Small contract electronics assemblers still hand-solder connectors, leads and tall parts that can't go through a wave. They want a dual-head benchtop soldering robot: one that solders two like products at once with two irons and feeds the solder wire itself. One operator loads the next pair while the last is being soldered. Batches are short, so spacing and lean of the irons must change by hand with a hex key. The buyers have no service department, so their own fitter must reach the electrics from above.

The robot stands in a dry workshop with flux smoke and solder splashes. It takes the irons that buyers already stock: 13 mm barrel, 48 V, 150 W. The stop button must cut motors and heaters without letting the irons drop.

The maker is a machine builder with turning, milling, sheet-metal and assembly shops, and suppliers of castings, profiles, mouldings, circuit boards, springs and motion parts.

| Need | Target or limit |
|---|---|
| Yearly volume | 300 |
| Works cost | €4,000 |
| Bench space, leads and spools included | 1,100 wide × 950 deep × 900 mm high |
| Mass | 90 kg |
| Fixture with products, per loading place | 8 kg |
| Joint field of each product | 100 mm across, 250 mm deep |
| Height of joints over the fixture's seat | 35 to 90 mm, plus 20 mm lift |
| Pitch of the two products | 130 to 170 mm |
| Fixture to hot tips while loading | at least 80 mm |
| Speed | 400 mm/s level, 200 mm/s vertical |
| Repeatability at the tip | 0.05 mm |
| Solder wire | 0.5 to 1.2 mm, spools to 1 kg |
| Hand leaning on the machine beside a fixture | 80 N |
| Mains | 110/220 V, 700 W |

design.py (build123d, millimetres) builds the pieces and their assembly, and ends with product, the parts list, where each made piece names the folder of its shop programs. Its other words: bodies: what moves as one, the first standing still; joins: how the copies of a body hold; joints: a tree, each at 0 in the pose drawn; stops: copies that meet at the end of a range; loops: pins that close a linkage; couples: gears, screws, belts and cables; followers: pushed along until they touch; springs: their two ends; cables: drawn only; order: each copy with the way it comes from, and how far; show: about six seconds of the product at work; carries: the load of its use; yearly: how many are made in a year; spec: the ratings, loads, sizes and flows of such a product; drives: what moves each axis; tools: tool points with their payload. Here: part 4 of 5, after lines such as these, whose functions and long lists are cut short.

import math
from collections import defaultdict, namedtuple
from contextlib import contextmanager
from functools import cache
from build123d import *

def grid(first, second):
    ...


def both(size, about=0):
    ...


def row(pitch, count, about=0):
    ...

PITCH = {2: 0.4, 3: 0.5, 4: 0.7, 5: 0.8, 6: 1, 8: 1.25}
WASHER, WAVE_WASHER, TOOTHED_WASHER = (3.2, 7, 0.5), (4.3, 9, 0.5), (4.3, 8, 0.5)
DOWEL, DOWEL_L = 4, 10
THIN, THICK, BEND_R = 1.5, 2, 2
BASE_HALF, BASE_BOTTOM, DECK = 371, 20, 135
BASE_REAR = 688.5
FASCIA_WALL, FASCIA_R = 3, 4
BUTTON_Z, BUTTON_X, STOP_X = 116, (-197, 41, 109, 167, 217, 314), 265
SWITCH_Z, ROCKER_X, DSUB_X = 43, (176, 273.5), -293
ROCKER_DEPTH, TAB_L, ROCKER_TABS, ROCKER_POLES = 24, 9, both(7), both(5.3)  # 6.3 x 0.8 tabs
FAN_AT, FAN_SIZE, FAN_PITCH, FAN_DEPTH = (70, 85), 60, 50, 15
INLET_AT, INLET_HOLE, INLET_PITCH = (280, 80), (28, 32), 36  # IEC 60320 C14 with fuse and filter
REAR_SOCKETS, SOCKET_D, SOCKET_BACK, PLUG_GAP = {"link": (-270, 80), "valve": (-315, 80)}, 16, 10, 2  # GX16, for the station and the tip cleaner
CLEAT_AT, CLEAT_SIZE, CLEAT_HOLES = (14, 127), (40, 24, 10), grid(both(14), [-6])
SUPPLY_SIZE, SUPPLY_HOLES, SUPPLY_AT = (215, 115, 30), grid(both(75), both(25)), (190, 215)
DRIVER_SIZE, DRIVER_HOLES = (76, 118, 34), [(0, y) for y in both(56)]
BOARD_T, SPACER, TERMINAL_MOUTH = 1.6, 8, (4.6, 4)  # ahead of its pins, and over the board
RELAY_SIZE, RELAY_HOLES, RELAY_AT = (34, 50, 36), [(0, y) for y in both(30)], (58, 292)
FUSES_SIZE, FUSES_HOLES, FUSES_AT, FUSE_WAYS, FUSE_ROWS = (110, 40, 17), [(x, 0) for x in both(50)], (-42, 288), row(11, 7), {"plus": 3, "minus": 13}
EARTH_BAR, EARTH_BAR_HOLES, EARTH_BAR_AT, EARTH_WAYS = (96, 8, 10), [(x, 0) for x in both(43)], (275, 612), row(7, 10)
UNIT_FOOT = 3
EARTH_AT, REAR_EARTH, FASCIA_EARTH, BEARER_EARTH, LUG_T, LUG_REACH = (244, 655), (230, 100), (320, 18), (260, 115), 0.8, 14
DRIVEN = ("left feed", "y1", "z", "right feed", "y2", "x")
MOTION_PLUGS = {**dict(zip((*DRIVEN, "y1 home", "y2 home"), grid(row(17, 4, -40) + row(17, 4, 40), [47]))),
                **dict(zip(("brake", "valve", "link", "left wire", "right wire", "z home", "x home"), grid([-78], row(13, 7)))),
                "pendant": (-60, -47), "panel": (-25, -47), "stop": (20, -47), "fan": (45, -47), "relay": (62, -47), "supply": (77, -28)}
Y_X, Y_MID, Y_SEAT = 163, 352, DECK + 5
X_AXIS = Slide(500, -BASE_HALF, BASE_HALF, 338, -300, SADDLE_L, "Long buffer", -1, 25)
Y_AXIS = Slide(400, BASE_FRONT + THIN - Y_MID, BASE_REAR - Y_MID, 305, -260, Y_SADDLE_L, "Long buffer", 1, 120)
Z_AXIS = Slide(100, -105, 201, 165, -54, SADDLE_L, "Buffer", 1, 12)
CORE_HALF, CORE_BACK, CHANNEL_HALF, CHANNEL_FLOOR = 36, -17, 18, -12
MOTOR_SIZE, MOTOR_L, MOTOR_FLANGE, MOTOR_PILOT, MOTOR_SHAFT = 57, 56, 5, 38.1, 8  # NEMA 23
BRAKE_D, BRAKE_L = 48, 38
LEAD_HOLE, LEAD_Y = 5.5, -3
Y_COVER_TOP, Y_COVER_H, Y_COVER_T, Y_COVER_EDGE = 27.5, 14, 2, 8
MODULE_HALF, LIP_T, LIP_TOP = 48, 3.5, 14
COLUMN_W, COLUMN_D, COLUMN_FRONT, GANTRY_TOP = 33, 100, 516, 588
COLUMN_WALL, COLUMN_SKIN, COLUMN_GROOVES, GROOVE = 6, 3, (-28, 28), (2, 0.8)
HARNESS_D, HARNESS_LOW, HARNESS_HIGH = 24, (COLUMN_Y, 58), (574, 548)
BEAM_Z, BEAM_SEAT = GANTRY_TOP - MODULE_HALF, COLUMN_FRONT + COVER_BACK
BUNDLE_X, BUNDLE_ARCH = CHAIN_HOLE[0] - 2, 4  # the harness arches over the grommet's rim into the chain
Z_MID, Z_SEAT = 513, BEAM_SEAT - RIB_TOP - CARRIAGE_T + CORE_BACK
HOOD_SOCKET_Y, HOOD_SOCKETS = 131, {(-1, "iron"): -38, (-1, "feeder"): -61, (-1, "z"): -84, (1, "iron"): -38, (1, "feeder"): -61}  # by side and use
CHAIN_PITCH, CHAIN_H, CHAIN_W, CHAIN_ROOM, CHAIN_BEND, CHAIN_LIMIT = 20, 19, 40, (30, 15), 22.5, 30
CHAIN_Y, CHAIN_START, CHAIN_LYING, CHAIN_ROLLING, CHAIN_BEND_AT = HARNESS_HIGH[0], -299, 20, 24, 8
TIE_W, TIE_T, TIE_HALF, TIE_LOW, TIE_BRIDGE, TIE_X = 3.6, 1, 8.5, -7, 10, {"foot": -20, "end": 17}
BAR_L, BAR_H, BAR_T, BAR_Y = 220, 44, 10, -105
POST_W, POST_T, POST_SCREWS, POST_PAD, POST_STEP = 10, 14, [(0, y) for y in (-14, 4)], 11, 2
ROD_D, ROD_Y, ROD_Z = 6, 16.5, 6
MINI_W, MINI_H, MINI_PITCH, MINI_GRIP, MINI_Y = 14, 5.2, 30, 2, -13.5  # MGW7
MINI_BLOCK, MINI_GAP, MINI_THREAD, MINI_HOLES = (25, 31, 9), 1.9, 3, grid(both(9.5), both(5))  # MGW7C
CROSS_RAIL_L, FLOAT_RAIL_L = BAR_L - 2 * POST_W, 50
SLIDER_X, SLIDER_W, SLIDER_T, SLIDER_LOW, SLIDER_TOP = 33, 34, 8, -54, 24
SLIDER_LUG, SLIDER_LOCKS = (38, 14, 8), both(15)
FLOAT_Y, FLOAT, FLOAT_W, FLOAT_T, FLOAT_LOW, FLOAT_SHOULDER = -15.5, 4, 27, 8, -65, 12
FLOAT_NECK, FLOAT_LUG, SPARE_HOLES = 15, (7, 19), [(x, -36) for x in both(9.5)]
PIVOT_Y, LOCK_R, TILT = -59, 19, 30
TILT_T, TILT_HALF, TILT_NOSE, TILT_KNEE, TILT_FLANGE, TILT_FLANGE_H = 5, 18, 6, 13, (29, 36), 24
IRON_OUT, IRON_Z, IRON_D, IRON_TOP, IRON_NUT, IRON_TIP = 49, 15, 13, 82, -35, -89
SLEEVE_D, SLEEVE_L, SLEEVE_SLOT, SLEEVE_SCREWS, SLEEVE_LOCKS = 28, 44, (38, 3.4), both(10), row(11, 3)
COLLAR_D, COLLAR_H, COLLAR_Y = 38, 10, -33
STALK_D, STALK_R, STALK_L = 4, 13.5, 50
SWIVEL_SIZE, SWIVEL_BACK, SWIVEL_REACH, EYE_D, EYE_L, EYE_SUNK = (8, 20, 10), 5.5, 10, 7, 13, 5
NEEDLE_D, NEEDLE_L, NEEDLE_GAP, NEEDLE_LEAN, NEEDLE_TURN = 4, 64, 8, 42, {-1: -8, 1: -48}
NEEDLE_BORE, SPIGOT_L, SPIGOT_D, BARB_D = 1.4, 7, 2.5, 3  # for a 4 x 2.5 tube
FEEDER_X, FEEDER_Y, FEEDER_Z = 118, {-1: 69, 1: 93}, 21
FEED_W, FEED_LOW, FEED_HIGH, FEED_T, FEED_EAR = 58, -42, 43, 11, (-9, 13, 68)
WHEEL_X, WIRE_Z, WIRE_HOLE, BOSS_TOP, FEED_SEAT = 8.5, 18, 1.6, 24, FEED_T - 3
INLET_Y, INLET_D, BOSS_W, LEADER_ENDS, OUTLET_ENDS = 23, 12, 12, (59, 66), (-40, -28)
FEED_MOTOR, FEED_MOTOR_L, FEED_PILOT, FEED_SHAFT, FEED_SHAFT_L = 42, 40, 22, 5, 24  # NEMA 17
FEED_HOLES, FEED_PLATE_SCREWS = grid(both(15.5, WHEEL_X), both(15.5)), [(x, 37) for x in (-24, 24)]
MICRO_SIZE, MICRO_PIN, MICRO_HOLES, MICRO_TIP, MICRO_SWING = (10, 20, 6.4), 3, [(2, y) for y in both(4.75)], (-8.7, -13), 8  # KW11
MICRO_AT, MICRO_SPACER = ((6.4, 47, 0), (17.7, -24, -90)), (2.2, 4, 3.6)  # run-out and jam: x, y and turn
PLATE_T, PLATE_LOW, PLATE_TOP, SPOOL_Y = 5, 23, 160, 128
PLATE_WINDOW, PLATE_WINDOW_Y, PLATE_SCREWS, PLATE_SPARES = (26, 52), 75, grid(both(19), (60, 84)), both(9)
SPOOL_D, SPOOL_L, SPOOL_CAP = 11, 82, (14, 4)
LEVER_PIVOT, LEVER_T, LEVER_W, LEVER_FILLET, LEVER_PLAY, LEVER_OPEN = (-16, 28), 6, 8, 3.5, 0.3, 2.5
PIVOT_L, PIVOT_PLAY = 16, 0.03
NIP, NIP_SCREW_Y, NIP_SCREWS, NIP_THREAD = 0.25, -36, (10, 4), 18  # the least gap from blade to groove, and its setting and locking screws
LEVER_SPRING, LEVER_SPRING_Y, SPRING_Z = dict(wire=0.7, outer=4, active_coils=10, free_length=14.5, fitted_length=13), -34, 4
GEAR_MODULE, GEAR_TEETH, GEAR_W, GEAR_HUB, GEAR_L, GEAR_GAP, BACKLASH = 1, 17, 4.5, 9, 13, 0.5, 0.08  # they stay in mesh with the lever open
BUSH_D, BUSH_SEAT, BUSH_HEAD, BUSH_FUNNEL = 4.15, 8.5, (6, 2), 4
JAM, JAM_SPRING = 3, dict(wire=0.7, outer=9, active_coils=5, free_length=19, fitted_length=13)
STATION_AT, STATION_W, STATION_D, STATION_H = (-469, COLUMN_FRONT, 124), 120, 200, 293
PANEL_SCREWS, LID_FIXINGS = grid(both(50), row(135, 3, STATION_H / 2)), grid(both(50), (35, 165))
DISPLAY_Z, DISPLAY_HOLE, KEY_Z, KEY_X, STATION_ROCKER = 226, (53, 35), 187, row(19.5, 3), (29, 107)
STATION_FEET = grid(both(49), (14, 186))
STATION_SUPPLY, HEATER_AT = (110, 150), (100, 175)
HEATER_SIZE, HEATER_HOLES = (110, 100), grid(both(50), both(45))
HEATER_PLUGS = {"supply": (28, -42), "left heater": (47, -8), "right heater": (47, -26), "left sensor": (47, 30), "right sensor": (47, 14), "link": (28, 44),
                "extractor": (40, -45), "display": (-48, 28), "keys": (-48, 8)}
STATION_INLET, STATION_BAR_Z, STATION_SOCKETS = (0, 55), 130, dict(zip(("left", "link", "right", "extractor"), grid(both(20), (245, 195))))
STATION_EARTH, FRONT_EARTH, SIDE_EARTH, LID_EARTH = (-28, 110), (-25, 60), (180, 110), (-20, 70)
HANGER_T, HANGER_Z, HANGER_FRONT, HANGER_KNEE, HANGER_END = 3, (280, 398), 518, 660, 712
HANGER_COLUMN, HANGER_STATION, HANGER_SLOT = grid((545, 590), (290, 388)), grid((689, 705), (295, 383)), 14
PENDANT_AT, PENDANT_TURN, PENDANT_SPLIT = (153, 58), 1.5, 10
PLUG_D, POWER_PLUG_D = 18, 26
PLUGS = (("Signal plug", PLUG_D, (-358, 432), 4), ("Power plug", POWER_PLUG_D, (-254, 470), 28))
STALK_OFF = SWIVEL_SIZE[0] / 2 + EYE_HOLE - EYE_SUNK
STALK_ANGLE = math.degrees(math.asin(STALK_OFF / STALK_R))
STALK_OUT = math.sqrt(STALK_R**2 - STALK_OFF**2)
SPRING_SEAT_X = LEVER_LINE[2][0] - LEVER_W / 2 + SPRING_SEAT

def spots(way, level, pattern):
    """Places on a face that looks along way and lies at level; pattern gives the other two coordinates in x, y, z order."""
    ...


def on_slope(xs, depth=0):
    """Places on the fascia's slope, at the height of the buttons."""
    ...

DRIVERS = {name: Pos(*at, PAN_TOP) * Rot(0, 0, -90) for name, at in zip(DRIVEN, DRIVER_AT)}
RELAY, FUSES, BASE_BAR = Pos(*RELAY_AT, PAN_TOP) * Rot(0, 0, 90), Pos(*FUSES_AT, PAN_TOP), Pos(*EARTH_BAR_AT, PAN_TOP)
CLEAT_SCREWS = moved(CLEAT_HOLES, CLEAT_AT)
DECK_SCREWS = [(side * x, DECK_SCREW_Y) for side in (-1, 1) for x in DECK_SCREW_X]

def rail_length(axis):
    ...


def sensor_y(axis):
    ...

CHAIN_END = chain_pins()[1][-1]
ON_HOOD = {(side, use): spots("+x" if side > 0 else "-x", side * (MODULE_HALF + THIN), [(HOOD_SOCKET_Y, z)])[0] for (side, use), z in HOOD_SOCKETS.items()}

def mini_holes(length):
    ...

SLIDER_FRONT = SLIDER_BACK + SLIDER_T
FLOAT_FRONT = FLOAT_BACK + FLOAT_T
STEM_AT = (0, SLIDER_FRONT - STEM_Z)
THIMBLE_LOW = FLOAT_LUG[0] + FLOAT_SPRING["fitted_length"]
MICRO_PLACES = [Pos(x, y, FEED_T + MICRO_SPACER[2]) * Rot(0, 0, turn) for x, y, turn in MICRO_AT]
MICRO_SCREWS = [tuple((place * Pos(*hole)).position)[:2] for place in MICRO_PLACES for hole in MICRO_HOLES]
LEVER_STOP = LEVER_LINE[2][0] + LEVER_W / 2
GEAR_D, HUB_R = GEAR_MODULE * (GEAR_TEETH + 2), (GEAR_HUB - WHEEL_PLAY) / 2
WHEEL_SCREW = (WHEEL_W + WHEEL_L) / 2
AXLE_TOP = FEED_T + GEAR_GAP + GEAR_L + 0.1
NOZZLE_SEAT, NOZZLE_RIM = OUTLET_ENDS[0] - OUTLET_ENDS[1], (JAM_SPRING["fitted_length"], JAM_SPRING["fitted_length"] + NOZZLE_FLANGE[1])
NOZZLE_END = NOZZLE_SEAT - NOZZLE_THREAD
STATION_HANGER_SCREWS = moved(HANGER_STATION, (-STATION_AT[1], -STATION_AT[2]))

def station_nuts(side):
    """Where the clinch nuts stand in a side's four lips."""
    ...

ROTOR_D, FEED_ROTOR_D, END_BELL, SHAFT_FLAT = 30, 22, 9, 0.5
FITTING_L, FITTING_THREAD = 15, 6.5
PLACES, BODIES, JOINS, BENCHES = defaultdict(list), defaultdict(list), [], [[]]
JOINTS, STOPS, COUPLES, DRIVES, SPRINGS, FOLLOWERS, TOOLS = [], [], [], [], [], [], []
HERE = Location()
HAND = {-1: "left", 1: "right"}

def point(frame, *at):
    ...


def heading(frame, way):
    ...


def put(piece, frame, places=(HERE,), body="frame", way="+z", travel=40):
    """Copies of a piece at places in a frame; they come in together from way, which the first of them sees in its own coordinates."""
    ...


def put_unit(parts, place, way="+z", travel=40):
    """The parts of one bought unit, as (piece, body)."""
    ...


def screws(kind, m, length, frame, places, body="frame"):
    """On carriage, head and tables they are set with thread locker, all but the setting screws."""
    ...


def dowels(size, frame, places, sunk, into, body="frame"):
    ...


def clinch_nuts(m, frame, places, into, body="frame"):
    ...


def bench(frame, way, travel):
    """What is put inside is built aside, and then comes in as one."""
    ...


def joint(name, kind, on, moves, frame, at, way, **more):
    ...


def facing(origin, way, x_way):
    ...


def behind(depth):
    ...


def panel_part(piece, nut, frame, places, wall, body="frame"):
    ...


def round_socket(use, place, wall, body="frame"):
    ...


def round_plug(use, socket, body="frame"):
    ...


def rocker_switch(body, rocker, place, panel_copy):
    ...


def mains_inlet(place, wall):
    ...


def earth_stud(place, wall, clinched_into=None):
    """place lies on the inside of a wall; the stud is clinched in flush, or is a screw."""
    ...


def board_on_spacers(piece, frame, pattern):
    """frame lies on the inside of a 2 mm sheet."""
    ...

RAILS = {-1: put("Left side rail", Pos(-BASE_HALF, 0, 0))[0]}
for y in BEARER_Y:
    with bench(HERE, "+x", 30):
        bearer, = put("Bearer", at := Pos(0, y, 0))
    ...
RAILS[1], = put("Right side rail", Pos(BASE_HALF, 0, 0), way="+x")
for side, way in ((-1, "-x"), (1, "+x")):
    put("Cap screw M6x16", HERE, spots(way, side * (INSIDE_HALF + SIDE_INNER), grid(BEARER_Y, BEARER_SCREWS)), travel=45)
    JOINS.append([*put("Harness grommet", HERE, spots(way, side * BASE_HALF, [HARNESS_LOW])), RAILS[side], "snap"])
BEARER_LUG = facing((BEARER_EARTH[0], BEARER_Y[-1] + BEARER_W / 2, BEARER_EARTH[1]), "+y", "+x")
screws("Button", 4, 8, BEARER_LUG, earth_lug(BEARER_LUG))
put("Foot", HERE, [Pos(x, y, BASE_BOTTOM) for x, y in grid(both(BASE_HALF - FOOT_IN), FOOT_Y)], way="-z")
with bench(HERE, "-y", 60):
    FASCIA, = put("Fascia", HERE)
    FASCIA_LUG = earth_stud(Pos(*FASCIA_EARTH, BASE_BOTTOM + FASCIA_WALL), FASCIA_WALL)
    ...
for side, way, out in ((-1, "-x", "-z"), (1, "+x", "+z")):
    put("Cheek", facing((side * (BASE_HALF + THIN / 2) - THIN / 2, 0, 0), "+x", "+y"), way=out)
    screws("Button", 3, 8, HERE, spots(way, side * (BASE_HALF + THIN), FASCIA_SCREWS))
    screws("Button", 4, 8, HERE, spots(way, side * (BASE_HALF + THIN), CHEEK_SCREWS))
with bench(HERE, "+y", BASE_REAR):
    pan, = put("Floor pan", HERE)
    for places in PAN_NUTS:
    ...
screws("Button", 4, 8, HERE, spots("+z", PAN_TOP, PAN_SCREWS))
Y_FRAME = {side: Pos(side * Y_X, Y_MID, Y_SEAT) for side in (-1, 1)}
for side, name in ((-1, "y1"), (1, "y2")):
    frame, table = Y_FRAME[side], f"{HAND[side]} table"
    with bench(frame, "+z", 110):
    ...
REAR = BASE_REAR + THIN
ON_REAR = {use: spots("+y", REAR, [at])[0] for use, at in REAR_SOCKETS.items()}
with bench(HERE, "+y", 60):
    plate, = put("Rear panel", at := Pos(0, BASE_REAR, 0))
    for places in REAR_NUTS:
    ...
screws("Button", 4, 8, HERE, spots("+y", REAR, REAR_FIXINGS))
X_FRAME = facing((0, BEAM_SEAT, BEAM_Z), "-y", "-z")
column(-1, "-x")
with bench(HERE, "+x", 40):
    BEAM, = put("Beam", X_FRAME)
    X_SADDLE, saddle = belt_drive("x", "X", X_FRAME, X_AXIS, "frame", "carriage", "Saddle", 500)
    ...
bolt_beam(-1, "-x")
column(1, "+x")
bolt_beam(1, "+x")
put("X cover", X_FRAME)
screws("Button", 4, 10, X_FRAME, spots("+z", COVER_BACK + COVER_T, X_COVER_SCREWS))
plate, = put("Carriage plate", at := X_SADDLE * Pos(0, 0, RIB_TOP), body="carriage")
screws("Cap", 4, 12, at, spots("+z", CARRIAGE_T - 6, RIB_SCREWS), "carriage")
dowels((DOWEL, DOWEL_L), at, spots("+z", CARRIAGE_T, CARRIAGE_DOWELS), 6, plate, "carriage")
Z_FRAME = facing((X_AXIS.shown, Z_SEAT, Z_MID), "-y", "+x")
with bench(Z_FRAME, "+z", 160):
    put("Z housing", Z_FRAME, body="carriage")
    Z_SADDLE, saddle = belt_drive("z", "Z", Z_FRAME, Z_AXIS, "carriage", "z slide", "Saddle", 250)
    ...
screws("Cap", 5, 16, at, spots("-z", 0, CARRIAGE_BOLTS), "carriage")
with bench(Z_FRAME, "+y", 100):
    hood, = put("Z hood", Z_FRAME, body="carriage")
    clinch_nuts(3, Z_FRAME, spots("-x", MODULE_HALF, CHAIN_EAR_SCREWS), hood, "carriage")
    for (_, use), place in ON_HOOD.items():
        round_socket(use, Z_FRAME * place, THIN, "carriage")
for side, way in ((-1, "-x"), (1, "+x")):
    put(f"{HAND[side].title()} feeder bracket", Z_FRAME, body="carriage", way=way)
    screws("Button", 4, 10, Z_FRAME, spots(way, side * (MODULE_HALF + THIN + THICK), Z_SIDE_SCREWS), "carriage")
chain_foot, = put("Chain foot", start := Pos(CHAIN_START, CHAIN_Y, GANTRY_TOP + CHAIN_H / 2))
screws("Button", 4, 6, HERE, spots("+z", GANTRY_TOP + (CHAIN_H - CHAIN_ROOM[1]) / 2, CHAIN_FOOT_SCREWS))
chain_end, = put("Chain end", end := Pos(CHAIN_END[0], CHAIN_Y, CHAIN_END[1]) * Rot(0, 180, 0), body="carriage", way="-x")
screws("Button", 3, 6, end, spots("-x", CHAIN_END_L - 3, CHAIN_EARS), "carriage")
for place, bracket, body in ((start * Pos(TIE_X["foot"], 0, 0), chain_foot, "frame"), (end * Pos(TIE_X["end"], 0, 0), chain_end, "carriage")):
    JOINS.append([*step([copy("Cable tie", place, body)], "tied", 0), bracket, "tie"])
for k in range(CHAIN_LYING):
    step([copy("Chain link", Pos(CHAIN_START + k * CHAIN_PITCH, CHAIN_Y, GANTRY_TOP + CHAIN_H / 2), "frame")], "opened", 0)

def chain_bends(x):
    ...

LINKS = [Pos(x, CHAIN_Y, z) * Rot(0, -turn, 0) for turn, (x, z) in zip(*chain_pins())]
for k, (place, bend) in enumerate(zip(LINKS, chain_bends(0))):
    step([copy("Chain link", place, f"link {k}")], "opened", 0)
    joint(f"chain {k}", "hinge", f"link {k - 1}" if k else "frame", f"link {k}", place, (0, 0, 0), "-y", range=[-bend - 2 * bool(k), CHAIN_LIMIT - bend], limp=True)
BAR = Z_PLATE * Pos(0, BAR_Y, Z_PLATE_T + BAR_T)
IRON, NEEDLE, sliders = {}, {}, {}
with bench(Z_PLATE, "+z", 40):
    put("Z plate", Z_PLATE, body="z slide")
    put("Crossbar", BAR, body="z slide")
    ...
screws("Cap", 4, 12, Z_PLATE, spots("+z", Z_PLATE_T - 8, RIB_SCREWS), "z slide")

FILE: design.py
for (side, hand), post in zip(HAND.items(), posts):
    at, slider, floater, iron = BAR * Pos(side * SLIDER_X, 0, 0), f"{hand} slider", f"{hand} float", f"{hand} iron"
    lock = screws("Set", 3, 8, at, spots("+z", SLIDER_FRONT, grid(SLIDER_LOCKS, [ROD_Y])), slider)[0]
    put("Float rail", guide := at * Pos(0, FLOAT_Y, SLIDER_FRONT), body=slider)
    screws("Cap", 3, 6, guide, spots("+z", MINI_GRIP, grid([0], mini_holes(FLOAT_RAIL_L))), slider)
    put("Mini block", guide, body=floater, way="-y", travel=60)
    plate, = put("Float plate", at, body=floater)
    screws("Cap", 3, 8, guide, spots("+z", MINI_BLOCK[2] + FLOAT_T - 2.5, MINI_HOLES), floater)
    stem = at * spots("+y", SLIDER_TOP, [STEM_AT])[0]
    spring, = put("Float spring", stem, [Pos(0, 0, FLOAT_LUG[0])], slider)
    thimble, = put("Thimble", stem, body=slider)
    pivot = at * Pos(-side * LOCK_R / 2, PIVOT_Y, FLOAT_FRONT) * Rot(0, 0, 90 - 90 * side)
    IRON[side] = barrel = Pos(*point(pivot, IRON_OUT, 0, IRON_Z))
    aim = barrel * Rot(0, 0, NEEDLE_TURN[side])
    reach = STALK_OUT + SWIVEL_REACH
    eye_z = IRON_TIP - 1 + reach / math.tan(math.radians(NEEDLE_LEAN))
    NEEDLE[side] = aim * Pos(0, 0, IRON_TIP - 1) * Rot(NEEDLE_LEAN, 0, 0) * Pos(0, 0, NEEDLE_GAP)
    with bench(at, "+z", 50):
        tilt, = put("Tilt plate", pivot, body=iron)
        put("Iron sleeve", sleeve := barrel * Rot(0, 90 - 90 * side, 0), [Pos(0, 0, -SLEEVE_L / 2)], iron, "+x")
        screws("Cap", 3, 12, pivot, spots("-x", TILT_FLANGE[0], grid(SLEEVE_SCREWS, [IRON_Z])), iron)
        with bench(HERE, "-z", 120):
            tip = put_unit([(f"Iron {part}", iron) for part in ("handle", "heater", "nut", "tip")], barrel)[-1]
            put("Collar", collar := aim * Rot(0, 0, STALK_ANGLE) * Pos(0, 0, COLLAR_Y), body=iron, travel=130)
            for way, x in zip(("-x", "+x"), both(IRON_D / 2 + 16)):
                screws("Cap", 3, 16, collar, spots(way, x, [(0, COLLAR_H / 2)]), iron)
            put("Stalk", collar, [Pos(0, -STALK_R, COLLAR_H)], iron, travel=60)
            screws("Cap", 3, 6, collar, spots("-y", -STALK_R - STALK_D / 2 - 6, [(0, COLLAR_H / 2)]), iron)
            put("Swivel", swivel := aim * Pos(STALK_OFF, -STALK_OUT, eye_z), body=iron, way="-z")
            screws("Cap", 3, 5, swivel, spots("+x", STALK_D / 2 + 5, [(0, 0)]), iron)
            put("Needle eye", swivel * Pos(EYE_SUNK - SWIVEL_SIZE[0] / 2, -SWIVEL_REACH, 0) * Rot(NEEDLE_LEAN, 0, 0), [facing((0, 0, 0), "-x", "+z")], iron)
            put("Needle", NEEDLE[side], body=iron, travel=45)
            screws("Cap", 3, 8, swivel, spots("+x", SWIVEL_BACK, [(-SWIVEL_REACH, 0)]), iron)
            screws("Cap", 3, 4, swivel, spots("-x", -STALK_OFF - NEEDLE_D / 2 - 4, [(-SWIVEL_REACH, 0)]), iron)
        screws("Cap", 3, 10, sleeve, spots("+x", IRON_D / 2 + 10, grid([0], SLEEVE_LOCKS)), iron)
    put("Wave washer M4", pivot, spots("+z", TILT_T, [(0, 0), (LOCK_R, 0)]), floater)
    clamp = screws("Cap", 4, 12, pivot, spots("+z", TILT_T + WAVE_WASHER[2], [(0, 0), (LOCK_R, 0)]), floater)[1]

    outward, inward = BAR_L / 2 - POST_W - SLIDER_LUG[0] / 2 - SLIDER_X, SLIDER_LUG[0] - 2 * SLIDER_X
    joint(f"{hand} spacing", "slide", "z slide", slider, at, (0, MINI_Y, MINI_H), (side, 0, 0), range=[inward, outward], holds_by=[lock, rod])
    joint(floater, "slide", slider, floater, guide, (0, 0, MINI_H), "+y", range=[0, FLOAT])
    joint(f"{hand} tilt", "hinge", floater, iron, pivot, (0, 0, 0), "+z", range=[-TILT, TILT], holds_by=[clamp, tilt])
    STOPS += [{"joint": f"{hand} spacing", "at": outward, "between": [sliders[side], post]}, {"joint": f"{hand} spacing", "at": inward, "between": [sliders[side], sliders[-side]]},
              {"joint": floater, "at": 0, "between": [plate, sliders[side]]}, {"joint": floater, "at": FLOAT, "between": [plate, thimble]}]
    SPRINGS.append({"copy": spring, "from": [floater, point(stem, 0, 0, FLOAT_LUG[0])], "to": [slider, point(stem, 0, 0, THIMBLE_LOW)]})
    TOOLS.append({"on": tip, "at": point(barrel, 0, 0, IRON_TIP), "payload_kg": 1.25})

# ---- Wire feeders
FEEDER = {side: Z_FRAME * Pos(side * FEEDER_X, FEEDER_Y[side], FEEDER_Z) for side in (-1, 1)}

for side, hand in HAND.items():
    at, (feed, lever, guide, jam, trip) = FEEDER[side], (f"{hand} {part}" for part in ("feed", "lever", "guide", "jam", "jam switch"))
    drive, mate = at * Pos(WHEEL_X, 0, 0), at * Pos(-WHEEL_X, 0, 0)
    with bench(at, "+z", 70):
        body, = put("Feed block", at, body="carriage")
        with bench(at, "-z", 40):
            arm, = put("Feed lever", at, body=lever)
            JOINS.append([*put("Guide axle", mate, body=lever), arm, "press"])
            dowels((DOWEL, PIVOT_L), at, spots("+z", FEED_T + LEVER_PLAY, [LEVER_PIVOT]), PIVOT_L, arm, lever)
        nip = at * spots("+x", LEVER_STOP, [(NIP_SCREW_Y, SPRING_Z)])[0]
        setting, _ = (put(f"Set screw M3x{length}", nip, [Pos(0, 0, sum(NIP_SCREWS[:k + 1]))], "carriage", travel=FEED_W)[0] for k, length in enumerate(NIP_SCREWS))
        seat = at * spots("-x", SPRING_SEAT_X, [(LEVER_SPRING_Y, SPRING_Z)])[0]
        spring, = put("Lever spring", seat, body="carriage")
        screws("Set", 5, 4, seat, [Pos(0, 0, LEVER_SPRING["fitted_length"] + 4)], "carriage")
        for y in (INLET_Y + INLET_D / 2, LEADER_ENDS[1]):
            leader, = put("Wire bush", at, spots("+y", y, [(0, WIRE_Z)]), "carriage", travel=BUSH_SEAT + 2)
        JOINS.append([leader, body, "glue"])
        screws("Cap", 3, 5, at, spots("+z", WIRE_Z + BUSH_D / 2 + 5, [(0, INLET_Y)]), "carriage")
        motor = put_unit([("Feed stator", "carriage"), ("Feed rotor", feed)], drive, "-z")
        screws("Cap", 3, 12, at, spots("+z", FEED_SEAT, FEED_HOLES), "carriage")
        with bench(at, "+y", 1 - NOZZLE_END):
            nozzle, = put("Wire nozzle", boss := at * spots("+y", OUTLET_ENDS[1], [(0, WIRE_Z)])[0], body=jam)
            jam_spring, = put("Jam spring", boss, body="carriage", way="-z")
        fitting, _ = put_unit([("Tube fitting", jam), ("Fitting collar", jam)], at * spots("-y", OUTLET_ENDS[0], [(0, WIRE_Z)])[0])
        gears = []
        for axle, wheel, turns, way, seat_r, length in ((drive, "Feed blade", feed, "+x", FEED_SHAFT / 2 - SHAFT_FLAT, 5), (mate, "Guide wheel", guide, "+y", HUB_R, 4)):
            gears += put("Feed gear", hub := axle * Pos(0, 0, FEED_T + GEAR_GAP), body=turns, travel=30)
            put(wheel, hub := hub * Pos(0, 0, GEAR_W), body=turns, travel=20)
            put(f"Set screw M3x{length}", hub, spots(way, seat_r + length, [(0, WHEEL_SCREW)]), turns, travel=6)
        put("Washer M3", mate, [Pos(0, 0, AXLE_TOP)], lever)
        screws("Button", 3, 6, mate, [Pos(0, 0, AXLE_TOP + WASHER[2])], lever)
        put("Switch spacer", at, spots("+z", FEED_T, MICRO_SCREWS), "carriage")
        for place, swings in zip(MICRO_PLACES, ("carriage", trip)):
            _, feeler = put_unit([("Microswitch", "carriage"), ("Switch lever", swings)], at * place)
        screws("Cap", 2, 16, at, spots("+z", FEED_T + MICRO_SPACER[2] + MICRO_SIZE[2], MICRO_SCREWS), "carriage")
        put("Feeder plate", at, body="carriage", way="-z")
        screws("Cap", 3, 12, at, spots("+z", FEED_SEAT, FEED_PLATE_SCREWS), "carriage")
        put("Spool pin", spool := at * Pos(0, SPOOL_Y, 0), body="carriage")
        screws("Button", 5, 12, spool, [behind(PLATE_T)], "carriage")
        put("Spool keeper", spool, [Pos(0, 0, SPOOL_L)], "carriage")
        screws("Cap", 4, 12, spool, [Pos(0, 0, SPOOL_L + SPOOL_CAP[1])], "carriage")
    screws("Button", 4, 12, at, spots("+z", 0, PLATE_SCREWS), "carriage")
    put("Nut M4", at, spots("-z", -PLATE_T - THICK, PLATE_SCREWS), "carriage", travel=15)

    joint(feed, "hinge", "carriage", feed, drive, (0, 0, 0), "+z")
    joint(lever, "hinge", "carriage", lever, at, (*LEVER_PIVOT, SPRING_Z), "-z", range=[0, LEVER_OPEN])
    joint(guide, "hinge", lever, guide, mate, (0, 0, WIRE_Z), "+z")
    joint(jam, "slide", "carriage", jam, boss, (0, 0, NOZZLE_SEAT / 2), "-z", range=[0, JAM])  # being round it could also turn, but its tube holds it
    STOPS += [{"joint": lever, "at": 0, "between": [arm, setting]}, {"joint": jam, "at": 0, "between": [fitting, body]}, {"joint": jam, "at": JAM, "between": [nozzle, body]}]
    joint(trip, "hinge", "carriage", trip, at * MICRO_PLACES[1], (-MICRO_SIZE[0] / 2 - 0.3, 7.85, MICRO_SIZE[2] / 2), "+z", range=[0, MICRO_SWING])
    FOLLOWERS.append({"joint": trip, "between": [feeler, nozzle], "toward": -1})
    SPRINGS.append({"copy": jam_spring, "from": ["carriage", point(boss, 0, 0, 0)], "to": [jam, point(boss, 0, 0, NOZZLE_RIM[0])]})
    COUPLES.append({"follows": guide, "drive": feed, "ratio": -1, "between": gears[::-1]})
    DRIVES.append({"joint": feed, "by": motor, "rated": 0.25, "peak": 0.4, "speed": 350})
    SPRINGS.append({"copy": spring, "from": [lever, point(seat, 0, 0, 0)], "to": ["carriage", point(seat, 0, 0, LEVER_SPRING["fitted_length"])]})
for (_, use), place in ON_HOOD.items():
    round_plug(use, Z_FRAME * place, "carriage")

# ---- Heater station
STATION = Pos(*STATION_AT)
WALL_X = STATION_W / 2 - THICK
ON_STATION = {outlet: STATION * spots("+y", STATION_D + THICK, [at])[0] for outlet, at in STATION_SOCKETS.items()}
USES = {outlet: "iron" if outlet in HAND.values() else outlet for outlet in STATION_SOCKETS}
with bench(HERE, "-x", 60):
    floor, = put("Station lid", STATION)
    FLOOR_LUG = earth_stud(STATION * Pos(*LID_EARTH, THICK), THICK)
    with bench(HERE, "+x", 60):
        tray, = put("Right station side", STATION)
        for places in station_nuts(1):
            clinch_nuts(3, STATION, places, tray)
        clinch_nuts(4, STATION, spots("-x", WALL_X, STATION_HANGER_SCREWS), tray)
        SIDE_LUGS = [earth_stud(STATION * facing((WALL_X, *SIDE_EARTH), "-x", "+y"), THICK)]
        put("Heater supply", HEATER_SUPPLY := STATION * facing((WALL_X, *STATION_SUPPLY), "-x", "+z"))
        screws("Button", 4, 6, HEATER_SUPPLY, spots("-z", -THICK, SUPPLY_HOLES))
    with bench(HERE, "-x", 60):
        tray, = put("Left station side", STATION)
        for places in station_nuts(-1):
            clinch_nuts(3, STATION, places, tray)
        SIDE_LUGS.append(earth_stud(STATION * facing((-WALL_X, *SIDE_EARTH), "+x", "-y"), THICK))
        board_on_spacers("Heater board", HEATER_BOARD := STATION * facing((-WALL_X, *HEATER_AT), "+x", "+y"), HEATER_HOLES)
    screws("Button", 3, 6, STATION, spots("-z", 0, LID_FIXINGS))
    JOINS.extend([foot, floor, "glue"] for foot in put("Station foot", STATION, [Pos(*p, 0) for p in STATION_FEET], way="-z"))
    with bench(HERE, "-y", 60):
        front, = put("Station front", STATION)
        FRONT_LUG = earth_stud(STATION * facing((FRONT_EARTH[0], 0, FRONT_EARTH[1]), "+y", "-x"), THICK, front)
        JOINS.append([*put("Display", STATION, [facing((0, -THICK, DISPLAY_Z), "-y", "+x")]), front, "snap"])
        panel_part(["Key"], "Key nut", STATION, spots("-y", -THICK, grid(KEY_X, [KEY_Z])), THICK)
        rocker_switch("Station rocker body", "Station rocker", STATION * facing((STATION_ROCKER[0], -THICK, STATION_ROCKER[1]), "-y", "-z"), front)
    screws("Button", 3, 6, STATION, spots("-y", -THICK, PANEL_SCREWS))
    with bench(HERE, "+y", 60):
        put("Station back", STATION, [Pos(0, STATION_D, 0)])
        mains_inlet(STATION * facing((STATION_INLET[0], STATION_D + THICK, STATION_INLET[1]), "+y", "-x"), THICK)
        for outlet, place in ON_STATION.items():
            round_socket(USES[outlet], place, THICK)
        put("Earth bar", STATION_BAR := STATION * facing((0, STATION_D, STATION_BAR_Z), "-y", "+z"))
        screws("Button", 4, 10, STATION_BAR, spots("-z", -THICK, EARTH_BAR_HOLES))
        put("Nut M4", STATION_BAR, spots("+z", UNIT_FOOT, EARTH_BAR_HOLES), travel=12)
        STATION_LUG = earth_stud(STATION * facing((STATION_EARTH[0], STATION_D, STATION_EARTH[1]), "-y", "-x"), THICK)
    screws("Button", 3, 6, STATION, spots("+y", STATION_D + THICK, PANEL_SCREWS))
    with bench(HERE, "+z", 40):
        put("Station lid", STATION, [Pos(0, 0, STATION_H - THICK)])
        TOP_LUG = earth_stud(STATION * facing((*LID_EARTH, STATION_H - THICK), "-z", "-x"), THICK)
    screws("Button", 3, 6, STATION, spots("+z", STATION_H, LID_FIXINGS))
put("Station hanger", HERE, way="+y", travel=130)
screws("Button", 4, 8, HERE, spots("+x", HANGER_T - BASE_HALF, HANGER_COLUMN))
screws("Button", 4, 8, HERE, spots("+x", STATION_AT[0] + STATION_W / 2 + HANGER_T, HANGER_STATION))
for outlet, place in ON_STATION.items():
    round_plug(USES[outlet], place)

# ---- The deck closes the base when all is wired
DECKS = {piece: put(piece, HERE, [Pos(side * Y_X, 0, DECK - THICK / 2) * Rot(0, 90 - 90 * side, 0) for side in (1, -1)], way="+y", travel=BASE_REAR) for piece in ("Inner deck", "Outer deck")}
screws("Button", 3, 6, HERE, spots("+z", DECK, DECK_SCREWS))
put("Cord cleat", facing((CLEAT_AT[0], REAR, CLEAT_AT[1]), "+y", "-x"))
screws("Button", 3, 10, HERE, spots("+y", REAR + 4.5, CLEAT_SCREWS))
for use, place in ON_REAR.items():
    round_plug(use, place)

# ---- What lies loose on the machine
LOOSE_PLUG = {piece: Pos(*at, DECK + d / 2) * Rot(0, 0, turn) * Rot(-90, 0, 0) for piece, d, at, turn in PLUGS}
JOINS += [[*put(piece, place, way="-x"), support, "rests"] for (piece, place), support in zip(LOOSE_PLUG.items(), (RAILS[-1], DECKS["Outer deck"][1]))]
PENDANT = Pos(*PENDANT_AT, Y_SEAT + Y_COVER_TOP) * Rot(0, 0, PENDANT_TURN)
put_unit([(f"Pendant {part}", "pendant") for part in ("back", "front", "keys", "screen", "port")], PENDANT)
joint("pendant", "slide", "frame", "pendant", PENDANT, (0, 100, 0), "+z", range=[0, 60], loose=True)


# ======== Cables and feed tubes

CABLES = []
SHEATH, SIGNAL, LIVE, NEUTRAL, EARTH, PLUS, PTFE = "black rubber", "grey plastic", "brown plastic", "blue plastic", "#8cb82e plastic", "red plastic", "#eceeed plastic"
WIRE_D, BRANCH_D, BUS_D, TWIN_D, POWER_D, MOTOR_D, IRON_LEAD_D, TUBE_D = 2.5, 3, 3.4, 3, 4, 4.5, 5.5, 4


def waypoint(body, at, way):
    return [body, [round(v, 2) for v in at], [round(v, 3) + 0 for v in way.normalized()]]


def legs(d, corners, body="frame"):
    """Straight legs between corners, each rounded to a little over three diameters."""
    corners = [Vector(*corner) for corner in corners]
    ways = [(b - a).normalized() for a, b in zip(corners, corners[1:])]
    path = [(corners[0], ways[0])]
    for corner, before, after in zip(corners[1:], ways, ways[1:]):
        cut = 3.1 * d * math.tan(math.radians(before.get_angle(after)) / 2)
        path += [(corner - before * cut, before), (corner + after * cut, after)]
    path.append((corners[-1], ways[-1]))
    return [waypoint(body, at, way) for k, (at, way) in enumerate(path) if k == 0 or (at - path[k - 1][0]).length > 0.5]


def hanging(before, points, after):
    """A free run from the last waypoint of before, through (body, point) pairs, to the first of after."""
    ats = [Vector(*at) for at in (before[-1][1], *(at for _, at in points), after[0][1])]
    return [*before, *(waypoint(body, b, (b - a).normalized() + (c - b).normalized()) for (body, _), a, b, c in zip(points, ats, ats[1:], ats[2:])), *after]


def cable(d, finish, through):
    CABLES.append({"d": d, "finish": finish, "through": through})


def lay(d, finish, *corners, body="frame"):
    cable(d, finish, legs(d, corners, body))


def rise(terminal, z):
    return [terminal, (*terminal[:2], z)]


def jumper(d, finish, start, end, z):
    """From one upright terminal to another."""
    lay(d, finish, *rise(start, z), *rise(end, z)[::-1])


def supply_screw(frame, k, above=0):
    """0 to 2 are live, neutral and earth, 3 to 5 minus, 6 to 8 plus."""
    return point(frame, 8 - SUPPLY_SIZE[0] / 2, row(9.5, 9)[k], SUPPLY_SIZE[2] / 2 - 2 + above)


def motion_plug(name):
    return point(MOTION_BOARD, *MOTION_PLUGS[name], SPACER + BOARD_T)


def driver_screw(name, k):
    """6 is minus and 7 plus; a signal cable's four cores end around 2, a motor's around 10"""
    return point(DRIVERS[name], DRIVER_SIZE[0] / 2 - 5, row(5.08, 12)[k], 18)


def fuse_screw(k, pole):
    """Ways 0 to 5 go to the drivers, and 6 takes the supply."""
    return point(FUSES, FUSE_WAYS[k], FUSE_ROWS[pole], FUSES_SIZE[2] - 5)


def relay_tab(side, k):
    """0 is the coil, 1 the heaters' contact and 2 the drivers'."""
    return point(RELAY, 9 * side, row(15, 3)[k], RELAY_SIZE[2] + 8)


def lug_barrel(place, ahead):
    """In the barrel of an earth lug, and ahead of it."""
    return [point(place, 0, LUG_REACH + y, 2) for y in (0, ahead)]


def earth_wire(bar, k, side, *corners, high=36):
    """From corners to way k of an earth bar, which it enters on one side."""
    lay(WIRE_D, EARTH, *corners, *(point(bar, EARTH_WAYS[k], side * y, EARTH_BAR[2] / 2 + z) for y, z in ((14, high), (14, 0), (0, 0))[not high:]))


def socket_back(place, *behind):
    return [point(place, 0, 0, -SOCKET_BACK - depth) for depth in behind]


def from_slope(x, depth, z):
    place = on_slope([x], depth)[0]
    return [point(place, 0, 0, 0), point(place, 0, 0, (z - point(place, 0, 0, 0)[2]) * math.sqrt(2))]


# ---- Mains, 24 V and the stop circuit
INLET_BACK, TAB_END = REAR - 42, ROCKER_DEPTH + TAB_L
for k, (finish, dx, pole) in enumerate(zip((LIVE, NEUTRAL), (8, -8), ROCKER_POLES[::-1])):
    x, high, z, (out, into) = INLET_AT[0] + dx, INLET_AT[1] - 4 * k, SWITCH_Z + pole, (ROCKER_X[1] + tab for tab in ROCKER_TABS)
    lay(WIRE_D, finish, (x, INLET_BACK, high), (x, 610, high), (322, 585, high), (322, 110, high), (into, 60, z), (into, TAB_END, z))
    lay(WIRE_D, finish, (out, TAB_END, z), (out, 70, z), *rise(supply_screw(MOTOR_SUPPLY, k), 68 + 4 * k)[::-1])
earth_wire(BASE_BAR, 0, 1, *lug_barrel(BASE_LUG, 5), high=0)
earth_wire(BASE_BAR, 1, 1, *lug_barrel(REAR_LUG, 18))
earth_wire(BASE_BAR, 2, -1, *lug_barrel(BEARER_LUG, 33))
earth_wire(BASE_BAR, 5, 1, *((INLET_AT[0], y, INLET_AT[1] + 8) for y in (INLET_BACK, EARTH_BAR_AT[1] + 14)))
earth_wire(BASE_BAR, 8, -1, *rise(supply_screw(MOTOR_SUPPLY, 2), 76), (310, 310, 68))
earth_wire(BASE_BAR, 9, -1, point(FASCIA_LUG, 0, LUG_REACH - 4, 4), point(FASCIA_LUG, 0, LUG_REACH - 4, 40), (332, 90, 66), (332, 560, 66))
jumper(BUS_D, PLUS, supply_screw(MOTOR_SUPPLY, 8), relay_tab(-1, 2), 86)
jumper(BUS_D, PLUS, relay_tab(1, 2), fuse_screw(6, "plus"), 86)
jumper(BUS_D, SHEATH, supply_screw(MOTOR_SUPPLY, 5), fuse_screw(6, "minus"), 66)
for finish, k, pin, z in ((SHEATH, 3, -2.54, 66), (PLUS, 6, 2.54, 70)):
    mouth = Vector(motion_plug("supply")) + (TERMINAL_MOUTH[0], pin, TERMINAL_MOUTH[1])
    lay(BRANCH_D, finish, *rise(supply_screw(MOTOR_SUPPLY, k), z), *rise(tuple(mouth + (14, 0, 0)), z)[::-1], tuple(mouth))
lay(POWER_D, SIGNAL, *from_slope(STOP_X, 32, 76), *rise(motion_plug("stop"), 76)[::-1])
for finish, side in ((PLUS, -1), (SHEATH, 1)):
    jumper(WIRE_D, finish, tuple(Vector(motion_plug("relay")) + (1.25 * side, 0, 0)), relay_tab(side, 0), 83 + 2 * side)
    x, z = REAR_SOCKETS["link"]
    lay(WIRE_D, PLUS, *((x + 4, y, z + 3 + 1.5 * side) for y in (REAR - SOCKET_BACK, 620)), *rise(relay_tab(side, 1), z + 3 + 1.5 * side)[::-1])

# ---- Panel, fan and rear sockets
for k, x in enumerate(BUTTON_X):
    plug = Vector(motion_plug("panel")) + (2.5 * k - 8, 0, 0)
    lay(TWIN_D, SIGNAL, *from_slope(x, 30, 72 - 2 * k), *rise(tuple(plug), 72 - 2 * k)[::-1])
for tab, pin, z in zip(ROCKER_TABS, (6, 9), (56, 59)):
    lay(WIRE_D, SIGNAL, *((ROCKER_X[0] + tab, y, SWITCH_Z + ROCKER_POLES[1]) for y in (TAB_END, 70)), *rise(tuple(Vector(motion_plug("panel")) + (pin, 0, 0)), z)[::-1])
lay(POWER_D, SIGNAL, (DSUB_X, FASCIA_WALL + 10, SWITCH_Z + 3), (DSUB_X, 70, SWITCH_Z + 3), *rise(motion_plug("pendant"), 56)[::-1])
lay(TWIN_D, SHEATH, *rise(motion_plug("fan"), 89), (FAN_AT[0], 620, 89), (FAN_AT[0], BASE_REAR - FAN_DEPTH, 89))
for name, (x, z) in REAR_SOCKETS.items():
    lay(POWER_D, SIGNAL, *rise(motion_plug(name), z), (x - 8, 330, z), *socket_back(ON_REAR[name], 60, 0))

# ---- Drivers, Y units and the X motor
for k, name in enumerate(DRIVEN):
    jumper(POWER_D, SIGNAL, motion_plug(name), driver_screw(name, 2), 76)
    for finish, pole, screw, z in ((SHEATH, "minus", 6, 80), (PLUS, "plus", 7, 83)):
        jumper(WIRE_D, finish, fuse_screw(k, pole), driver_screw(name, screw), z)
for side, name in ((-1, "y1"), (1, "y2")):
    motor = point(Y_FRAME[side], 0, Y_AXIS.motor - MOTOR_SIZE / 2, CORE_BACK - MOTOR_L + END_BELL / 2)
    lay(MOTOR_D, SHEATH, *rise(driver_screw(name, 10), motor[2]), (motor[0], 540, motor[2]), motor)
    jumper(TWIN_D, SIGNAL, motion_plug(f"{name} home"), point(Y_FRAME[side], 0, sensor_y(Y_AXIS) + LEAD_Y, CHANNEL_FLOOR), 87)
RISER = BASE_HALF + (COLUMN_WALL + COLUMN_W - COLUMN_SKIN) / 2
lay(MOTOR_D, SHEATH, *rise(driver_screw("x", 10), 72), (290, 520, 72), (295, *HARNESS_LOW), (RISER, *HARNESS_LOW), (RISER, *HARNESS_HIGH), (X_AXIS.motor + MOTOR_SIZE / 2, *HARNESS_HIGH))


# ---- Harness to the carriage. A lane is a cable's place in the bundle: toward the rear, and toward the inside of the chain's loop
def up_the_column(start, lane, z):
    (across, up), (low_y, low_z), (high_y, high_z) = lane, HARNESS_LOW, HARNESS_HIGH
    return [*rise(start, z), (-295 - across, 522, z), *((x, low_y + across, low_z - up) for x in (-305 - across, -RISER - up)),
            *((x - up, high_y + across, high_z + up) for x in (-RISER, BUNDLE_X))]


def through_the_chain(d, lane, before, after):
    """before leads up to the hole in the beam; after goes on from under the hood."""
    across, up = lane
    y, x, z, drop = CHAIN_Y + across, BUNDLE_X - up, GANTRY_TOP + CHAIN_H / 2 + up, X_AXIS.shown + MODULE_HALF - 15 + up
    rolling = [waypoint(f"link {k}", Vector(point(link, CHAIN_PITCH / 2, across, up)), Vector(heading(link, "+x"))) for k, link in enumerate(LINKS)]
    hood = [(CHAIN_END[0] - 10, y, CHAIN_END[1] - up), (drop, y, CHAIN_END[1] - up), (drop, y, after[0][2]), *after]
    arch = [(x, y, z + BUNDLE_ARCH), (CHAIN_START + TIE_X["foot"] - TIE_BRIDGE / 2, y, z)]
    return [*legs(d, [*before, *arch, (CHAIN_START + CHAIN_LYING * CHAIN_PITCH - 10, y, z)]), *rolling, *legs(d, hood, "carriage")]


def into_hood_socket(side, use, lane):
    """Under the Z motor to the back of a socket."""
    x, y, z = end = socket_back(Z_FRAME * ON_HOOD[side, use], 0)[0]
    return [(X_AXIS.shown, CHAIN_Y + lane[0], z), (X_AXIS.shown, y, z), end] if side > 0 else [(x + 25, y, z), end]


def harness(d, finish, start, lane, z, side, use):
    cable(d, finish, through_the_chain(d, lane, up_the_column(start, lane, z), into_hood_socket(side, use, lane)))


def plug_tail(socket, *beyond):
    return [point(socket, 0, 0, PLUG_GAP + 2 * PLUG_D + length) for length in beyond]


def from_hood(d, finish, side, use, out, z, *corners):
    """A unit's own lead: out of its plug on the hood, down to z and on by corners."""
    tail, corner = plug_tail(Z_FRAME * ON_HOOD[side, use], 0, out)
    lay(d, finish, tail, *(rise(corner, z) if z else [corner]), *corners, body="carriage")


def under(terminal, z):
    return rise(terminal, z)[::-1]


UNDER_HOOD, HOOD_SOCKET_Z = 615, Z_MID + HOOD_SOCKET_Y
harness(MOTOR_D, SHEATH, driver_screw("z", 10), (0, 0.5), 78, -1, "z")
harness(TWIN_D, SHEATH, motion_plug("brake"), (0, -4.2), 70, -1, "z")
harness(TWIN_D, SIGNAL, motion_plug("z home"), (0, 5), 73, -1, "z")
from_hood(MOTOR_D, SHEATH, -1, "z", 15, UNDER_HOOD, *under(point(Z_FRAME, 0, Z_AXIS.motor - MOTOR_SIZE / 2, CORE_BACK - MOTOR_L + END_BELL), UNDER_HOOD))
from_hood(TWIN_D, SHEATH, -1, "z", 11, UNDER_HOOD + 4, *under(point(Z_FRAME, 0, Z_AXIS.motor - BRAKE_D / 2, CORE_BACK - MOTOR_L - BRAKE_L / 2), UNDER_HOOD + 4))
x, y, z = switch = point(Z_FRAME, 0, sensor_y(Z_AXIS) + LEAD_Y, CHANNEL_FLOOR)
from_hood(TWIN_D, SIGNAL, -1, "z", 10, UNDER_HOOD + 7, (x - 25, y + 50, UNDER_HOOD + 7), (x, y + 30, z), switch)
switch = point(X_FRAME, 0, sensor_y(X_AXIS) + LEAD_Y, CHANNEL_FLOOR)
lay(TWIN_D, SIGNAL, *up_the_column(motion_plug("x home"), (8.5, -3), 67), (switch[0], HARNESS_HIGH[0] + 8.5, switch[2]), switch)
for side, hand in HAND.items():
    at = FEEDER[side]
    harness(MOTOR_D, SHEATH, driver_screw(f"{hand} feed", 10), (5 * side, -4.6), 82 + 3 * side, side, "feeder")
    harness(TWIN_D, SIGNAL, motion_plug(f"{hand} wire"), (4 * side, 5), 75 + 12 * (side > 0), side, "feeder")
    motor, tail = point(at, WHEEL_X, FEED_MOTOR / 2, -32), plug_tail(Z_FRAME * ON_HOOD[side, "feeder"], 0)[0]
    from_hood(MOTOR_D, SHEATH, side, "feeder", abs(motor[0] - tail[0]), None, *under(motor, HOOD_SOCKET_Z))
    (x, top, front), (_, bottom, _), lower = (point(MICRO_PLACES[k], MICRO_SIZE[0] / 2 + MICRO_PIN, y, MICRO_SIZE[2] / 2) for k, y in ((0, 8), (0, -8), (1, 0)))
    edge, height = FEED_W / 2 + 6, UNDER_HOOD - 3 - Z_MID - FEEDER_Y[side]
    from_hood(TWIN_D, SIGNAL, side, "feeder", 14, UNDER_HOOD - 3, point(at, edge, height, -FEED_MOTOR_L - 16), point(at, edge, height, front), point(at, edge, top, front), point(at, x, top, front))
    lay(TWIN_D, SHEATH, *(point(at, *p, front) for p in ((x, bottom), (edge + 4, bottom), (edge + 4, lower[1] - 10), (lower[0], lower[1] - 10), lower[:2])), body="carriage")


# ---- Heater station
def in_station(d, finish, *corners):
    lay(d, finish, *(point(STATION, *corner) for corner in corners))


def seen_from_station(at):
    return tuple(Vector(*at) - STATION_AT)


def heater_plug(name, x):
    """From a place at x straight across onto a plug of the board."""
    plug = seen_from_station(point(HEATER_BOARD, *HEATER_PLUGS[name], SPACER + BOARD_T))
    return [(x, *plug[1:]), plug]


def heater_supply(k, x):
    screw = seen_from_station(supply_screw(HEATER_SUPPLY, k))
    return [(x, *screw[1:]), screw]


def station_earth(k, side, start, *corners):
    earth_wire(STATION_BAR, k, side, *start, *(point(STATION, *corner) for corner in corners))


back = STATION_D + THICK - 42
for k, (finish, dx, pole) in enumerate(zip((LIVE, NEUTRAL), (8, -8), ROCKER_POLES)):
    x, y, (out, into) = STATION_ROCKER[0] + pole, TAB_END - THICK, (STATION_ROCKER[1] + tab for tab in ROCKER_TABS)
    in_station(WIRE_D, finish, (dx, back, STATION_INLET[1]), (dx, 130, STATION_INLET[1] + 2), (dx, 62, into), (x, y + 11, into), (x, y, into))
    in_station(WIRE_D, finish, (x, y, out), (x, y + 11, out), (12 + 4 * k, 56, out - 8), *heater_supply(k, 12 + 4 * k))
station_earth(0, 1, [], *((0, y, STATION_INLET[1] + 8) for y in (back, back - 16)))
station_earth(1, 1, lug_barrel(FLOOR_LUG, 26))
station_earth(2, 1, lug_barrel(STATION_LUG, 16), (-30, 145, 80))
station_earth(3, -1, [], *heater_supply(2, 8)[::-1])
station_earth(4, 1, lug_barrel(FRONT_LUG, 12))
for k, side, place in zip((5, 6), (-1, 1), SIDE_LUGS):
    station_earth(k, side, lug_barrel(place, 16), (-20 * side, SIDE_EARTH[0], 80), (-20 * side, 145, 90))
for k, side in ((7, -1), (8, 1)):
    x, z = STATION_SOCKETS[HAND[-side]]
    station_earth(k, side, [], *((x - 4, y, z - 3) for y in (STATION_D + THICK - SOCKET_BACK, 145)))
station_earth(9, 1, lug_barrel(TOP_LUG, 26))
in_station(WIRE_D, SHEATH, *heater_supply(4, -14)[::-1], *heater_plug("supply", -18))
in_station(WIRE_D, PLUS, *heater_supply(7, -10)[::-1], *heater_plug("supply", -22))
in_station(POWER_D, SIGNAL, (0, 14 - THICK, DISPLAY_Z), (0, 30, DISPLAY_Z), *heater_plug("display", -20))
for x in KEY_X:
    in_station(TWIN_D, SIGNAL, (x, 16 - THICK, KEY_Z), (x, HEATER_AT[0] + HEATER_PLUGS["keys"][0], KEY_Z), heater_plug("keys", 0)[1])
for d, outlet, end in ((POWER_D, "left", heater_plug("left heater", -22)), (TWIN_D, "left", heater_plug("left sensor", -28)), (POWER_D, "right", heater_plug("right heater", -12)),
                       (TWIN_D, "right", heater_plug("right sensor", -18)), (POWER_D, "link", heater_plug("link", -30)), (POWER_D, "extractor", heater_plug("extractor", -6))):
    x, z = STATION_SOCKETS[outlet]
    in_station(d, SHEATH, (x, STATION_D + THICK - SOCKET_BACK, z), (x, STATION_D - 26, z), *end)


# ---- Leads in the open
def out_of(socket, body="frame"):
    return legs(POWER_D, plug_tail(socket, 0, 3), body)[:1]


def on(body, *points):
    return [(body, at) for at in points]


into_base = legs(POWER_D, plug_tail(ON_REAR["link"], 3, 0))[1:]
into_loose = [legs(POWER_D, [point(LOOSE_PLUG[piece], 0, 0, 2 * d + z) for z in (3, 0)])[1:] for piece, d, *_ in PLUGS]
cable(IRON_LEAD_D, SHEATH, hanging(out_of(ON_STATION["link"]), on("frame", (-470, 790, 290), (-415, 745, 240), (-372, 632, 200), (-332, 565, 153), (-290, 560, 139), (-262, 620, 139),
                                                                  (-262, 700, 139), (-266, 765, 112)), into_base))
cable(IRON_LEAD_D, SHEATH, hanging(out_of(ON_STATION["extractor"]), on("frame", (-432, 785, 305), (-398, 730, 275), (-372, 630, 261), (-318, 585, 205), (-290, 545, 160)), into_loose[1]))
cable(IRON_LEAD_D, SHEATH, hanging(out_of(ON_REAR["valve"]), on("frame", (-325, 765, 112), (-350, 700, 140), (-360, 632, 150), (-355, 606, 196), (-330, 565, 247), (-343, 515, 228),
                                                                (-357, 494, 172)), into_loose[0]))
LEAD_DRAPES = {-1: ([(-84, 510, 636), (-76, 488, 620), (-54, 470, 617), (-60, 432, 606), (-65, 425, 558)], [(-81, 410, 508), (-100, 392, 468), (-74, 368, 472)]),
               1: ([(133, 518, 631), (121, 510, 611), (96, 490, 609), (90, 456, 614), (108, 434, 648), (134, 424, 668), (166, 420, 652), (186, 412, 606), (163, 405, 543)], [(121, 390, 493)])}
TUBE_LOOPS = {-1: [(-99, 440, 396), (-125, 420, 325), (-179, 395, 299), (-223, 370, 339), (-200, 345, 384), (-148, 320, 400), (-85, 303, 384)],
              1: [(152, 440, 432), (174, 425, 375), (205, 402, 349), (210, 372, 375), (169, 350, 413), (97, 330, 430), (42, 312, 411), (34, 320, 368)]}
for side, hand in HAND.items():
    iron, (by_feeder, to_iron) = f"{hand} iron", LEAD_DRAPES[side]
    lane, x = (5.5 * side, 0.5), BUNDLE_X
    lead = through_the_chain(IRON_LEAD_D, lane, [(x - lane[1], CHAIN_Y + 3 * side, BEAM_Z - MODULE_HALF - 4)], into_hood_socket(side, "iron", lane))
    cable(IRON_LEAD_D, SHEATH, hanging(out_of(ON_STATION[hand]), on("frame", (-440 + 12 * side, 785, 385), (-385, 715, 408 + 3 * side), (-364, 630, 425 + 3 * side), (-357, 586 + 3 * side, 455)), lead))
    top = legs(IRON_LEAD_D, [point(IRON[side], 0, 0, IRON_TOP + z) for z in (6, -3)], iron)
    cable(IRON_LEAD_D, SHEATH, hanging(out_of(Z_FRAME * ON_HOOD[side, "iron"], "carriage"), on("carriage", *by_feeder) + on(iron, *to_iron), top))
    outlet = legs(TUBE_D, [point(FEEDER[side], 0, OUTLET_ENDS[0] - y, WIRE_Z) for y in (FITTING_THREAD + 1, 40)], f"{hand} jam")
    needle = legs(TUBE_D, [point(NEEDLE[side], 0, 0, NEEDLE_L + z) for z in (8, -SPIGOT_L)], iron)
    cable(TUBE_D, PTFE, hanging(outlet, on("carriage", *TUBE_LOOPS[side][:3]) + on(iron, *TUBE_LOOPS[side][3:]), needle))



def traverse(start, end, **others):
    count, drawn_bends = 2 * abs(end - start) // CHAIN_PITCH, chain_bends(0)
    for n in range(1, count + 1):
        x = start + (end - start) * n / count
        bends = {f"chain {k}": round(bend - drawn_bends[k], 3) for k, bend in enumerate(chain_bends(x)) if k not in (7, 21)}
        yield {"move": {"x": x, **bends, **{name: a + (b - a) * n / count for name, (a, b) in others.items()}}, "seconds": abs(end - start) / count / 400, "steady": True}


def solder(table, rows, fed):
    for n, y in enumerate(rows, 1):
        yield {"move": {table: y, "z": -45}, "seconds": 0.3}
        yield {"move": {"z": -60}, "seconds": 0.2}
        yield {"move": {"left feed": fed + 90 * n, "right feed": fed + 90 * n}, "seconds": 0.3}
        yield {"move": {"z": -45}, "seconds": 0.15}


SHOW = [{"move": {"pendant": 60}, "seconds": 0.4}, *traverse(0, -180, y2=(0, -220), z=(0, 30)), *solder("y1", (-130, -70), 0), {"move": {"z": 20}, "seconds": 0.3},
        *traverse(-180, 140, y1=(-70, -300), y2=(-220, -130)), *solder("y2", (-130, -70), 180), {"move": {"z": 0}, "seconds": 0.3}, *traverse(140, 0, y1=(-300, -240))]


# ======== Pieces


def made(material, finish, *names):
    return {name: {"folder": name.lower().replace(" ", "_"), "material": material, "finish": finish} for name in names}


def bought(what, material, finish, grams=None, threads=()):
    return {"bought": what, "material": material, "finish": finish, **({"grams": grams} if grams else {}), **({"threads": list(threads)} if threads else {})}


def thread(male, d, start, end, at=(0, 0), pitch=None):
    return {"male": male, "d": d, "pitch": pitch or PITCH[d], "from": [*at, start], "to": [*at, end]}


def tappings(d, start, end, pattern):
    return [thread(False, d, start, end, at) for at in pattern]


ANODISED, STAINLESS, WHITE, BLACK = "#e9e5e7 anodised aluminium", "stainless steel", "#e9e5e7 paint", "black plastic"
GUIDE, MINI_GUIDE = "linear guide MGN15H", "linear guide MGW7C"
STEPPER, Z_STEPPER = "stepper motor NEMA 23, 1.8 deg, 1.2 N m, 3 A", "stepper motor NEMA 23, 1.8 deg, 1.2 N m, 3 A, with power-off brake 2 N m, 24 V 5 W"
FEED_STEPPER, CHAIN = "stepper motor NEMA 17, 1.8 deg, 0.4 N m, 1.5 A", "drag chain 15 x 30 R38"
IRON_UNIT, TEACH = "robot soldering iron 48 V 150 W with thermocouple and thermal fuse", "teach pendant 5 V, RS-232"
ROCKER, STOP, DSUB, FITTING = "rocker switch KCD4 250 V 16 A", "emergency stop switch 16 mm, 2 NC, 24 V 3 A", "D-sub socket DE-9", "push-in fitting PCF4-M5"
MICRO = "microswitch KW11 with lever, 24 V 1 A"
STANDARDS = {"Cap screw": "ISO4762", "Button screw": "ISO7380", "Set screw": "ISO4026", "Dowel": "ISO2338", "Nut": "ISO4032", "Washer": "ISO7089", "Wave washer": "DIN137",
             "Clinch nut": "CLINCH", "Stud": "STUD"}

PIECES = {
    **made("aluminium 6063-T6", ANODISED, "Left side rail", "Right side rail", "Fascia", "Left column", "Right column", "Beam", "X cover", "Z housing", "Z cover"),
    **made("aluminium 6063-T6", ANODISED, "Y bed", "Y cover", "Y saddle", "Saddle"),
    **made("aluminium 6061-T6", ANODISED, "Table", "Carriage plate", "Z end", "Z plate", "Crossbar", "Rod post", "Slider", "Float plate", "Tilt plate", "Feed block", "Feeder plate",
           "Spool pin", "Spool keeper"),
    **made("aluminium 6061-T6", "aluminium", "Y end block", "Stop block", "Idler fork", "Tension lug", "Belt clamp", "Iron sleeve", "Collar", "Feed lever"),
    **made("aluminium 5052-H32", ANODISED, "Cheek", "Column cap", "Motor lid", "Z hood"),
    **made("aluminium 5052-H32", "black paint", "Station front"),
    **made("mild steel S235", "zinc steel", "Bearer"),
    **made("steel DC01", WHITE, "Floor pan", "Rear panel", "Left feeder bracket", "Right feeder bracket", "Left station side", "Right station side", "Station lid", "Station back", "Station hanger"),
    **made("stainless steel 304", "#dde0dd polished stainless steel", "Inner deck", "Outer deck"),
    **made("stainless steel 304", STAINLESS, "Y end cap", "Home flag", "Lock rod", "Stalk", "Float spring", "Lever spring", "Jam spring"),
    **made("stainless steel 303", STAINLESS, "Locating pin", "Thimble", "Swivel", "Needle eye", "Guide wheel", "Guide axle"),
    **made("stainless steel 420", STAINLESS, "Feed blade"),
    **made("brass C360", "brass", "Feed gear", "Wire nozzle", "Wire bush"),
    **made("FR4", "green plastic", "Motion board", "Heater board"),
    **{name: {"bought": f"{STANDARDS[name.rpartition(' ')[0]]} {name.rpartition(' ')[2]}", "finish": STAINLESS} for name in PLACES if name.rpartition(" ")[0] in STANDARDS and name[-1].isdigit()},
    **{f"{letter} rail": bought(GUIDE, "steel", "steel", round(1.06 * rail_length(axis))) for letter, axis in zip("XYZ", (X_AXIS, Y_AXIS, Z_AXIS))},
    **{f"{letter} belt": bought("timing belt HTD 3M, 15 wide, steel cord", "rubber", "black rubber") for letter in "XYZ"},
